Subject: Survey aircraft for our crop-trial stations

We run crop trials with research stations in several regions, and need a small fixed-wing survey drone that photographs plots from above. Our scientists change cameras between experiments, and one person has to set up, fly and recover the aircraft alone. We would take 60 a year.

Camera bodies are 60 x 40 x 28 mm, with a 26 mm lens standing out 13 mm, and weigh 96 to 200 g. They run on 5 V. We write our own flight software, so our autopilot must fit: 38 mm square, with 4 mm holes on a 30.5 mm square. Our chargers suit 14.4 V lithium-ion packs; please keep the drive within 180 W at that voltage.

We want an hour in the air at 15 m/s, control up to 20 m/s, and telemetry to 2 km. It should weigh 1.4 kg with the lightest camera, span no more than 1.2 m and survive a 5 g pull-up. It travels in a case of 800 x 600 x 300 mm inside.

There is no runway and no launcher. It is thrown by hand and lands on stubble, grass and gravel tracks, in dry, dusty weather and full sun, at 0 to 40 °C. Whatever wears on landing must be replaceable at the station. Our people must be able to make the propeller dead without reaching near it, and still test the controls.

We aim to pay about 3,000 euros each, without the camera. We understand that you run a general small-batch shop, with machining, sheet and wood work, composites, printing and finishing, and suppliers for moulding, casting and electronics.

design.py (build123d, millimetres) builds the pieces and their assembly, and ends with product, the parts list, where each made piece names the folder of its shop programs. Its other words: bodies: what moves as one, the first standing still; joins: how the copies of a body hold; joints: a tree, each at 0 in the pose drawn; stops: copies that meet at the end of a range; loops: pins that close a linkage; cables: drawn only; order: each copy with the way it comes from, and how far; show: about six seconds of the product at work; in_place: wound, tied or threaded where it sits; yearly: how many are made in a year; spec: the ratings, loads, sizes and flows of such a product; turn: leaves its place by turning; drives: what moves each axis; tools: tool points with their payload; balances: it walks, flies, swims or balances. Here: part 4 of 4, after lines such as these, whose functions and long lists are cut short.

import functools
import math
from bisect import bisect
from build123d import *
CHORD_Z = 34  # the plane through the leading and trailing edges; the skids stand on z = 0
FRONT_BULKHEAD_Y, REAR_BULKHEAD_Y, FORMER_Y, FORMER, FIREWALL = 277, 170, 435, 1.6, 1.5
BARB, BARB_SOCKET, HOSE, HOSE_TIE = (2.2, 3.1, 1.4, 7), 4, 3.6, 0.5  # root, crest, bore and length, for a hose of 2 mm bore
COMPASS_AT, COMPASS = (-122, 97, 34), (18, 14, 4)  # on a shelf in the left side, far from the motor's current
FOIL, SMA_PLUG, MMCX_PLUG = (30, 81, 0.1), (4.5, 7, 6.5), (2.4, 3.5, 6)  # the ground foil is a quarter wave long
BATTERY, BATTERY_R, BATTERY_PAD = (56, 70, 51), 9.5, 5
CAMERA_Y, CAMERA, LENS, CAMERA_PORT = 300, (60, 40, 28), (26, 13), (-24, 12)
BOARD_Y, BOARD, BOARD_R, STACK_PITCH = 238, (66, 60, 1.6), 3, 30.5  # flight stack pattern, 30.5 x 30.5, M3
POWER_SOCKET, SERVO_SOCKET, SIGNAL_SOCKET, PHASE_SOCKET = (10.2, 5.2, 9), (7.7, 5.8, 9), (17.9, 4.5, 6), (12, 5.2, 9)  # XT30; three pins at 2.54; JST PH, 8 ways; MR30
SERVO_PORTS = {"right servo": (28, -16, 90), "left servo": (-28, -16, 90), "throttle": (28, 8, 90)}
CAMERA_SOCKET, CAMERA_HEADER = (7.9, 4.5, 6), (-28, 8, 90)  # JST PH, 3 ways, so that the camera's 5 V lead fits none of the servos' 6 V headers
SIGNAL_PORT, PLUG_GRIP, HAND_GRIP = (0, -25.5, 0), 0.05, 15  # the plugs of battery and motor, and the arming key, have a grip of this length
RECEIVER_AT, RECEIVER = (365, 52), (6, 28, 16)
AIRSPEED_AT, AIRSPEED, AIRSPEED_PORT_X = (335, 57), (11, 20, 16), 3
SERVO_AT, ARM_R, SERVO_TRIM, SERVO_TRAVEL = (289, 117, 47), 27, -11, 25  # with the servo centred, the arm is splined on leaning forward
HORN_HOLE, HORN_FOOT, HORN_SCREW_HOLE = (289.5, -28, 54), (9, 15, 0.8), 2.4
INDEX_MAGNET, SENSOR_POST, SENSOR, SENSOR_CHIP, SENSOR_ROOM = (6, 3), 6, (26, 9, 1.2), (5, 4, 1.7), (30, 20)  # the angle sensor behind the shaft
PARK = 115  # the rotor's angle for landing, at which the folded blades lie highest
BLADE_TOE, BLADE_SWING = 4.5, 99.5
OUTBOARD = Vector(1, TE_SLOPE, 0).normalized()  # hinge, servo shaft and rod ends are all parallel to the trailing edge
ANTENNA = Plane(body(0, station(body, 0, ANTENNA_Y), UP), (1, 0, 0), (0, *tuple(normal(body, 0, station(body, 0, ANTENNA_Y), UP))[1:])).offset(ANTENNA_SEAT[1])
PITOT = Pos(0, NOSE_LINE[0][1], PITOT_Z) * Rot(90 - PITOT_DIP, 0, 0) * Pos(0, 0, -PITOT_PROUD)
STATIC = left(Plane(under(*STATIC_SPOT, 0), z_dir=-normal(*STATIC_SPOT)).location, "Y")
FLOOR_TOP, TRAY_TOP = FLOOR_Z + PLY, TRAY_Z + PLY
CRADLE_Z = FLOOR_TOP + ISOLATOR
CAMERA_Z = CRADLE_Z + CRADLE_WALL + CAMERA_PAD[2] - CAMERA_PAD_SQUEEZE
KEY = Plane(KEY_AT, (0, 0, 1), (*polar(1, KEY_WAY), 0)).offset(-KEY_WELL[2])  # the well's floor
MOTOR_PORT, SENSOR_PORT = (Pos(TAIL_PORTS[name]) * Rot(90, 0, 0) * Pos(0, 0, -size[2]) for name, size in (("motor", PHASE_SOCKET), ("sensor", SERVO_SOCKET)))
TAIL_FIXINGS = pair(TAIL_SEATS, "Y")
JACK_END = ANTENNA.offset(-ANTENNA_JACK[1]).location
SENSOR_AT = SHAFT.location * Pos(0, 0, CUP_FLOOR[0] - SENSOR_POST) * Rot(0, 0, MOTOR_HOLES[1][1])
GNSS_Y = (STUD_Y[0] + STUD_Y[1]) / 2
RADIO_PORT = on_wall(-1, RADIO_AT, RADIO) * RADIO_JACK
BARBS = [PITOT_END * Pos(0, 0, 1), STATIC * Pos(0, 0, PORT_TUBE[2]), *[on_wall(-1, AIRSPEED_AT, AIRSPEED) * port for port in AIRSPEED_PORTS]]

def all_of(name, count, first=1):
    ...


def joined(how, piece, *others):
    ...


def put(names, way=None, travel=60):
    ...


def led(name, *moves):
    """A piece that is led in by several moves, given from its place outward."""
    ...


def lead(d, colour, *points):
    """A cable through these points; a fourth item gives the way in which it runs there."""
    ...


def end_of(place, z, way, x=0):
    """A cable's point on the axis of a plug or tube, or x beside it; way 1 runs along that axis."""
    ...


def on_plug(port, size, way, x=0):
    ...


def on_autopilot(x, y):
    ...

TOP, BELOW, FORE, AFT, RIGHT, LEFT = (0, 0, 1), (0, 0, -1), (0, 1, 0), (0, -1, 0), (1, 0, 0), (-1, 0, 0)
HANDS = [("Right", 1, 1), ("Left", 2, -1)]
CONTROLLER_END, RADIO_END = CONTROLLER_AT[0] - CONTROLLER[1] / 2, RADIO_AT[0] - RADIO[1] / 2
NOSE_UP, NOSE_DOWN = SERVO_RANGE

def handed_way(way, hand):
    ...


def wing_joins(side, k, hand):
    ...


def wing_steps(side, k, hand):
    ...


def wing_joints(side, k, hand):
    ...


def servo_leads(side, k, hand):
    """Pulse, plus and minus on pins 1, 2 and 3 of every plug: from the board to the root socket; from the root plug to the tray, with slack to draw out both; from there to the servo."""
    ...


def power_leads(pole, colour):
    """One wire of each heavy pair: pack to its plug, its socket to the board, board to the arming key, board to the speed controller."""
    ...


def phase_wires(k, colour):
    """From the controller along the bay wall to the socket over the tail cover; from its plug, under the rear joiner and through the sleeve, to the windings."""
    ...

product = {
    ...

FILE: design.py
    # Every screw in metal takes threadlocker, but for the hatch's latch and the wing locks, which are captive; a lock takes 0.4 N m, all of it through brass
    "joins": [
        *[join for hand in HANDS for join in wing_joins(*hand)],
        *[join for shell in ("Body shell-1", "Nose cone-1") for join in joined("glue", shell, "Battery floor-1", "Hatch gasket-1")],  # the floor in its elastic bed, on primed faces
        *joined("glue", "Body shell-1", "Nose cone-1", "Avionics tray-1", "Magnet-1", "Static tube-1", *all_of("Root socket", 2), "Battery socket-1",
                "Motor socket-1", "Sensor socket-1", "Ground foil-1", *all_of("Lock bush", 4), *all_of("Lock keeper", 4),
                "Compass-1", "Speed controller-1", "Telemetry radio-1", "Control receiver-1", "Airspeed sensor-1"),
        *joined("press", "Body shell-1", "Latch insert-1", *all_of("Skid insert", 4), *all_of("Cover insert", 4), *all_of("Tail insert", 2)), ["Nose cone-1", "Skid insert-5", "press"],
        ["Pitot tube-1", "Hose barb-1", "solder"], ["Motor rotor-1", "Index magnet-1", "glue"], ["Telemetry radio-1", "Radio plug-1", "press"], *joined("snap", "Autopilot-1", *all_of("Damper", 4)),
        *joined("glue", "Nose cone-1", "Pitot tube-1", "Key socket-1", "Battery pad-1", *all_of("Inlet filter", 2)), *joined("glue", "Belly skid-1", "Window-1", "Lens collar-1"),
        *joined("press", "Propeller hub-1", *all_of("Drive pin", 2)),
        ["Hose tie-1", "Hose barb-1", "tie"], ["Hose tie-2", "Static tube-1", "tie"], *joined("tie", "Airspeed sensor-1", *all_of("Hose tie", 2, 3)),  # each over its hose
        ["Hatch-1", "Magnet-2", "glue"], ["Magnet-1", "Magnet-2", "magnet"], ["GNSS tray-1", "Satellite receiver-1", "glue"], *joined("press", "GNSS tray-1", *all_of("Stud insert", 2)),
        ["Battery-1", "Battery handle-1", "glue"], ["Battery floor-1", "Battery strap-1", "glue"], ["Battery strap-1", "Battery-1", "tie"],  # closed by hook and loop
        *joined("snap", "Battery floor-1", *all_of("Isolator", 4)), *joined("snap", "Camera cradle-1", "Camera-1", *all_of("Isolator", 4)), *joined("glue", "Camera cradle-1", *all_of("Camera pad", 2)),
        *joined("solder", "Power board-1", *all_of("Power socket", 3), *all_of("Servo socket", 3), "Camera socket-1", "Signal socket-1"), ["Key socket-1", "Arming key-1", "press"],
        *[[f"{kind} socket-{k}", f"{kind} plug-{k}", "press"] for kind, count in (("Battery", 1), ("Motor", 1), ("Sensor", 1), ("Power", 3), ("Servo", 3), ("Camera", 1), ("Signal", 1), ("Root", 2), ("Lead", 2)) for k in range(1, count + 1)],
    ],
    "joints": [{"name": "propeller", "type": "hinge", "on": "frame", "moves": "rotor", "at": (0, 0, CHORD_Z), "axis": FORE},
               *[joint for hand in HANDS for joint in wing_joints(*hand)]],
    "loops": [{"between": [f"{side.lower()} pushrod", f"{side.lower()} elevon"], "at": handed_way(HORN_HOLE, hand), "axis": handed_way(OUTBOARD, hand)} for side, _, hand in HANDS],
    "stops": [{"joint": f"{side.lower()} blade fold", "at": at, "between": [f"Blade-{k}", "Yoke-1"]} for side, k, _ in HANDS for at in (0, BLADE_SWING)],
    "drives": [{"joint": "propeller", "by": ["Motor stator-1", "Motor rotor-1"], "rated": 0.18, "peak": 0.22, "speed": 46500},
               *[{"joint": f"{side.lower()} servo", "by": [f"Servo case-{k}", f"Servo output-{k}"], "rated": 0.14, "peak": 0.25, "speed": 600} for side, k, _ in HANDS]],
    "tools": [{"on": "Camera cradle-1", "at": (0, CAMERA_Y, CRADLE_Z), "payload_kg": 0.2}],
    "balances": True,
    # Rails, all on the power board:
    #   14.4 V, 12.5 A (15 A peak): battery > plug in the bridge > 1 milliohm shunt > arming key > speed controller (30 A) > three phase wires > plug over the tail cover > motor.
    #     The controller commutates by back-EMF, and brakes the motor so that the blades fold. Before the flare it parks the rotor by the angle sensor, which it feeds with 5 V.
    #   6 V, 3 A: fuse > step-down U2 > servo headers > root plugs > both servos (1.2 A each, stalled; each has its driver and potentiometer inside).
    #     It runs while the key is in, or while the board's test switch is on, so the elevons are checked with the motor dead.
    #   5 V, 3 A: fuse > step-down U1 > camera header (JST PH, with the trigger), and the eight-way lead to the autopilot, which feeds and reads
    #     satellite receiver, compass, airspeed sensor, control receiver and telemetry radio, each by its own lead.
    #   The eight-way lead also carries battery voltage and current, both servo pulses, throttle and trigger.
    #   Stop: the arming key goes in last, into the right cheek, 460 ahead of the propeller, where it is seen and gripped with the aircraft on its skids.
    #     Pulled, it breaks the motor's supply and shuts down the servo rail; the battery plug isolates all.
    #   Launch: the autopilot starts the motor only once the throw has carried the aircraft clear of the hand, and disarms at touchdown.
    "cables": [
        *power_leads(1, "red"), *power_leads(-1, "black"),
        lead(2, "white", on_plug(SERVO_PORTS["throttle"], SERVO_SOCKET, 1), (33, 254, 51), (38.5, 277, 44), (41, 306, 43), (42, CONTROLLER_END, 43, FORE)),
        *[cable for phase in ((-1, "red"), (0, "yellow"), (1, "blue")) for cable in phase_wires(*phase)],
        lead(1.6, "grey", end_of(SENSOR_AT * Pos(0, 3), -SENSOR[2], -1), (-5, 32, 31), (-8, 75, 29), (-8, 120, 33), end_of(SENSOR_PORT, 1.6 * SERVO_SOCKET[2], -1)),
        lead(1.6, "grey", end_of(SENSOR_PORT, 0, -1), (4, 194, 22), (30, 208, 24.8), (40.5, 228, 26.5), (41.5, 255, 29), (40, 278, 29), (41.5, 304, 31), (44, CONTROLLER_END, 32, FORE)),
        *[cable for hand in HANDS for cable in servo_leads(*hand)],
        lead(2, "grey", on_plug(SIGNAL_PORT, SIGNAL_SOCKET, 1), (1, 213, 47), (9, 223, 58), on_autopilot(16, -5.5)),
        lead(2, "grey", on_plug(CAMERA_HEADER, CAMERA_SOCKET, 1), (-28, 256, 53), (-28, 278, 60), (-25, 302, 68, FORE),
             (CAMERA_PORT[0], CAMERA_Y + CAMERA_PORT[1], CAMERA_Z + CAMERA[2] + 2, BELOW)),
        # The hatch's lead hangs in a loop, so that it can be laid aside.
        lead(2, "grey", (9, GNSS_Y - 12.5, 84.5, AFT), (10, 298, 83), (11, 286, 73, BELOW), (12, 298, 62.5, FORE), (12, 322, 62, FORE), (19.5, 331.5, 67.5, (1, 0, 0.75)), (27, 322, 73, AFT),
             (27, 278, 72.5, AFT), (22, 252, 68), on_autopilot(16, 5.5)),
        lead(1.6, "grey", (COMPASS_AT[0] + COMPASS[0] / 2, COMPASS_AT[1], COMPASS_AT[2] + COMPASS[2] / 2, RIGHT), (-46, 110, 38), (-25, 170, 50), (-17, 192, 54), (-7, 213, 56, FORE), on_autopilot(-5.5, -16)),
        lead(2, "grey", (-42, RADIO_END, 39, AFT), (-40, 305, 42), (-35.5, 278, 45), (-35, 258, 56), (-16, 249, 61, RIGHT), on_autopilot(-5.5, 16)),
        lead(1.8, "grey", (-43, RECEIVER_AT[0] - RECEIVER[1] / 2, 46, AFT), (-43, 322, 46, AFT), (-38.5, 278, 50), (-37, 250, 53), (-25, 241.5, 57, RIGHT), on_autopilot(-16, 5.5)),
        lead(1.8, "grey", (-38, AIRSPEED_AT[0] - AIRSPEED[1] / 2, 62, AFT), (-37, 278, 59), (-36, 245, 60), (-26, 233, 58, RIGHT), on_autopilot(-16, -5.5)),
        # The antenna's coaxial pigtail
        lead(1.8, "black", end_of(RADIO_PORT, MMCX_PLUG[2], 1), (-41, 305, 35), (-38, 278, 36), (-37.5, 235, 33), (-34, 195, 30), (-27, 171, 30), (-14, 132, 39),
             end_of(JACK_END * Pos(0, 0, SMA_PLUG[0] - SMA_PLUG[1] - SMA_PLUG[2] / 2) * Rot(-90, 0, 0), 1.5 * SMA_PLUG[2], -1)),
        # The hoses for total and static pressure; each end is pushed over a barb and tied
        lead(HOSE, "white", end_of(BARBS[0], 0, 1), end_of(BARBS[0], BARB[3], 1), end_of(BARBS[2], BARB[3], -1), end_of(BARBS[2], 0, -1)),
        lead(HOSE, "white", end_of(BARBS[1], 0, 1), end_of(BARBS[1], BARB[3], 1), (-59, 168, 49), (-62, 200, 54, FORE), (-58, 278, 55, FORE), (-46.5, 302, 55),
             end_of(BARBS[3], BARB[3], -1), end_of(BARBS[3], 0, -1)),
    ],
    "order": [
        {"group": "floor", "steps": [put("Battery floor-1"), put(all_of("Isolator", 4), TOP, 20), put("Camera cradle-1", TOP, 30), put(all_of("Camera pad", 2), TOP, 20)]},
        {"group": "tray", "steps": [put("Avionics tray-1"), put(all_of("Standoff", 4), TOP, 20), put(all_of("Tray screw", 4), BELOW, 15)]},
        {"group": "pitot", "steps": [put("Pitot tube-1"), put("Hose barb-1", Plane(PITOT).z_dir, 10)]},
        {"group": "nose", "steps": [put("Nose cone-1"), put("Skid insert-5", BELOW, 10), put("@pitot", Plane(PITOT).z_dir, 110), put("Battery pad-1", AFT, 70), put(all_of("Inlet filter", 2), AFT, 40),
                                    put("Key socket-1", KEY.z_dir, 35)]},
        {"group": "pack", "steps": [put("Battery-1"), put("Battery handle-1", AFT, 20)]},
        {"group": "autopilot", "steps": [put("Autopilot-1"), put(all_of("Damper", 4), TOP, 15)]},
        {"group": "skid", "steps": [put("Belly skid-1"), put("Window-1", BELOW, 15), put("Lens collar-1", TOP, 15)]},
        {"group": "drive", "steps": [put("Motor cup-1"), put(["Motor stator-1", *all_of("Motor bearing", 2), "Motor can-1", "Motor rotor-1"], AFT, 40), put([*all_of("Motor screw", 2), *all_of("Sensor post", 2)], FORE, 15),
                                     put(["Lead sleeve-1", "Index magnet-1"], FORE, 15), put("Rotor sensor-1", FORE, 15), put(all_of("Sensor screw", 2), FORE, 15)]},
        {"group": "hub", "steps": [put("Propeller hub-1"), put(all_of("Drive pin", 2), AFT, 20)]},
        {"group": "board", "steps": [put("Power board-1"), put([*all_of("Power socket", 3), *all_of("Servo socket", 3), "Camera socket-1", "Signal socket-1"], TOP, 15)]},
        {"group": "hatch", "steps": [
            put("GNSS tray-1"), put(all_of("Stud insert", 2), TOP, 10), put("Satellite receiver-1", TOP, 20), put("Hatch-1", TOP, 40),
            put(all_of("Hatch stud", 2), TOP, 15), put(["Magnet-2", "Latch keeper-1"], BELOW, 15)]},
        *[step for hand in HANDS for step in wing_steps(*hand)],
        put("Body shell-1"), put(["Latch insert-1", "Magnet-1"], TOP, 20), put([*all_of("Skid insert", 4), *all_of("Tail insert", 2), *all_of("Lock bush", 4)], BELOW, 25), put("Static tube-1", -Plane(STATIC).z_dir, 20),
        *[put(f"Cover insert-{k}", Plane(at).z_dir, 10) for k, at in enumerate(TAIL_FIXINGS, 1)],
        put("Ground foil-1", BELOW, 65), put("Antenna-1", ANTENNA.z_dir, 20), put("Antenna nut-1", -ANTENNA.z_dir, 45), put("Antenna plug-1", -ANTENNA.z_dir, 35),
        *[led(f"{kind} socket-1", (0, -12, 0), (0, 0, -25)) for kind in ("Motor", "Sensor")],
        put("Root socket-1", RIGHT, 15), put(["Root socket-2", "Compass-1"], LEFT, 35), put("Battery socket-1", FORE, 110),
        led("@floor", (0, 0, 2), (0, 150, 0)), put("Airspeed sensor-1", FORE, 65), put(["Telemetry radio-1", "Control receiver-1"], FORE, 60), led("Radio plug-1", (0, -4, 0), (18, 0, 0), (0, 0, 70)),
        put("@nose", FORE, 100), led("Speed controller-1", (-15, 0, 0), (0, 0, 70)), {"put": all_of("Hose tie", 4), "in_place": "tied"},
        put("Hatch gasket-1", TOP, 30), put("@skid", BELOW, 25), put(all_of("Skid screw", 5), BELOW, 15), put("Tail skid-1", BELOW, 20), put(all_of("Tail screw", 2), BELOW, 20),
        put("@drive", AFT, 30), put("Screw collar-1", TOP, 10), put("Screw collar-2", BELOW, 15), put("Cup screw-1", TOP, 15), put("Cup screw-2", BELOW, 20),
        # The motor's two leads are fed in ahead of it, and plugged through the opening in the belly.
        *[led(f"{kind} plug-1", (0, -10, 0), (0, 0, -25)) for kind in ("Motor", "Sensor")], put("Tail cover-1", BELOW, 20),
        *[put(f"Cover screw-{k}", Plane(at).z_dir, 12) for k, at in enumerate(TAIL_FIXINGS, 1)],
        put("@tray", TOP, 90), put("@board", TOP, 90), put(all_of("Spacer", 4), TOP, 80), put([*all_of("Power plug", 3), *all_of("Servo plug", 3), "Camera plug-1", "Signal plug-1"], TOP, 70),
        put("@autopilot", TOP, 70), put(all_of("Stack screw", 4), TOP, 70), put("Camera-1", TOP, 100),
        # Each wing's lead is drawn out of its root and plugged in by hand, with the wing started on the main joiner.
        put(["Main joiner-1", "Rear joiner-1"], RIGHT, 400), put("Root plug-1", RIGHT, 15), put("Root plug-2", LEFT, 15),
        put("@right wing", RIGHT, 130), put("@left wing", LEFT, 130), put(all_of("Lock screw", 4), BELOW, 30), put(all_of("Lock keeper", 4), BELOW, 15),
        put("@hub", AFT, 15), put("Set screw-1", TOP, 15), put("Yoke-1", AFT, 20), put("Yoke nut-1", AFT, 15), put("Spinner-1", AFT, 30), put("Spinner screw-1", AFT, 30),
        put("Blade-1", RIGHT, 20), put("Blade-2", LEFT, 20), put(all_of("Blade pin", 2), TOP, 20), put(all_of("Blade nut", 2), BELOW, 10),
        {"put": ["@pack"], "turn": {"at": [0, FORMER_Y - BATTERY_PAD, FLOOR_TOP], "axis": RIGHT, "angle": -2}, "path": [[0, -35.5, 0.5], [0, 0, 100]]},
        {"put": ["Battery strap-1"], "in_place": "tied"},  # it is threaded and bonded under the floor before that goes in
        led("Battery plug-1", (0, 12, 0), (0, 0, 40)),
        {"put": ["@hatch"], "turn": {"at": [0, 410.5, 77.5], "axis": RIGHT, "angle": -4}, "path": [[0, -5, 2.2], [0, 0, 50]]},
        put("Latch screw-1", TOP, 15), put("Arming key-1", KEY.z_dir, 30),
    ],
    "show": [
        {"move": {"right blade fold": 94.5, "left blade fold": 94.5, "right servo": SERVO_TRIM, "left servo": SERVO_TRIM, "propeller": 360}, "seconds": 1.2},
        {"move": {"right servo": NOSE_UP, "left servo": NOSE_UP, "propeller": 1080}, "seconds": 1, "steady": True},
        {"move": {"right servo": NOSE_DOWN, "left servo": NOSE_UP, "propeller": 1800}, "seconds": 1, "steady": True},
        {"move": {"right servo": NOSE_UP, "left servo": NOSE_DOWN, "propeller": 2520}, "seconds": 1, "steady": True},
        {"move": {"right servo": NOSE_DOWN, "left servo": NOSE_DOWN, "propeller": 3240}, "seconds": 1, "steady": True},
        {"move": {"right servo": 0, "left servo": 0, "right blade fold": 0, "left blade fold": 0, "propeller": 3600 + PARK}, "seconds": 1.2},
    ],
    "spec": {"grams": 1400,
             "volts": 14.4, "watts": 180, "size": [1004, None, None], "mates": [["Power board-1", f"holes {STACK_PITCH}"]],
             "work": [{"drive": f"{side.lower()} servo", "by": "motor", "out": f"{side.lower()} elevon hinge", "travel": 50, "newtons": 25, "rated": 140} for side, _, _ in HANDS]},  # air load at 20 m/s
}
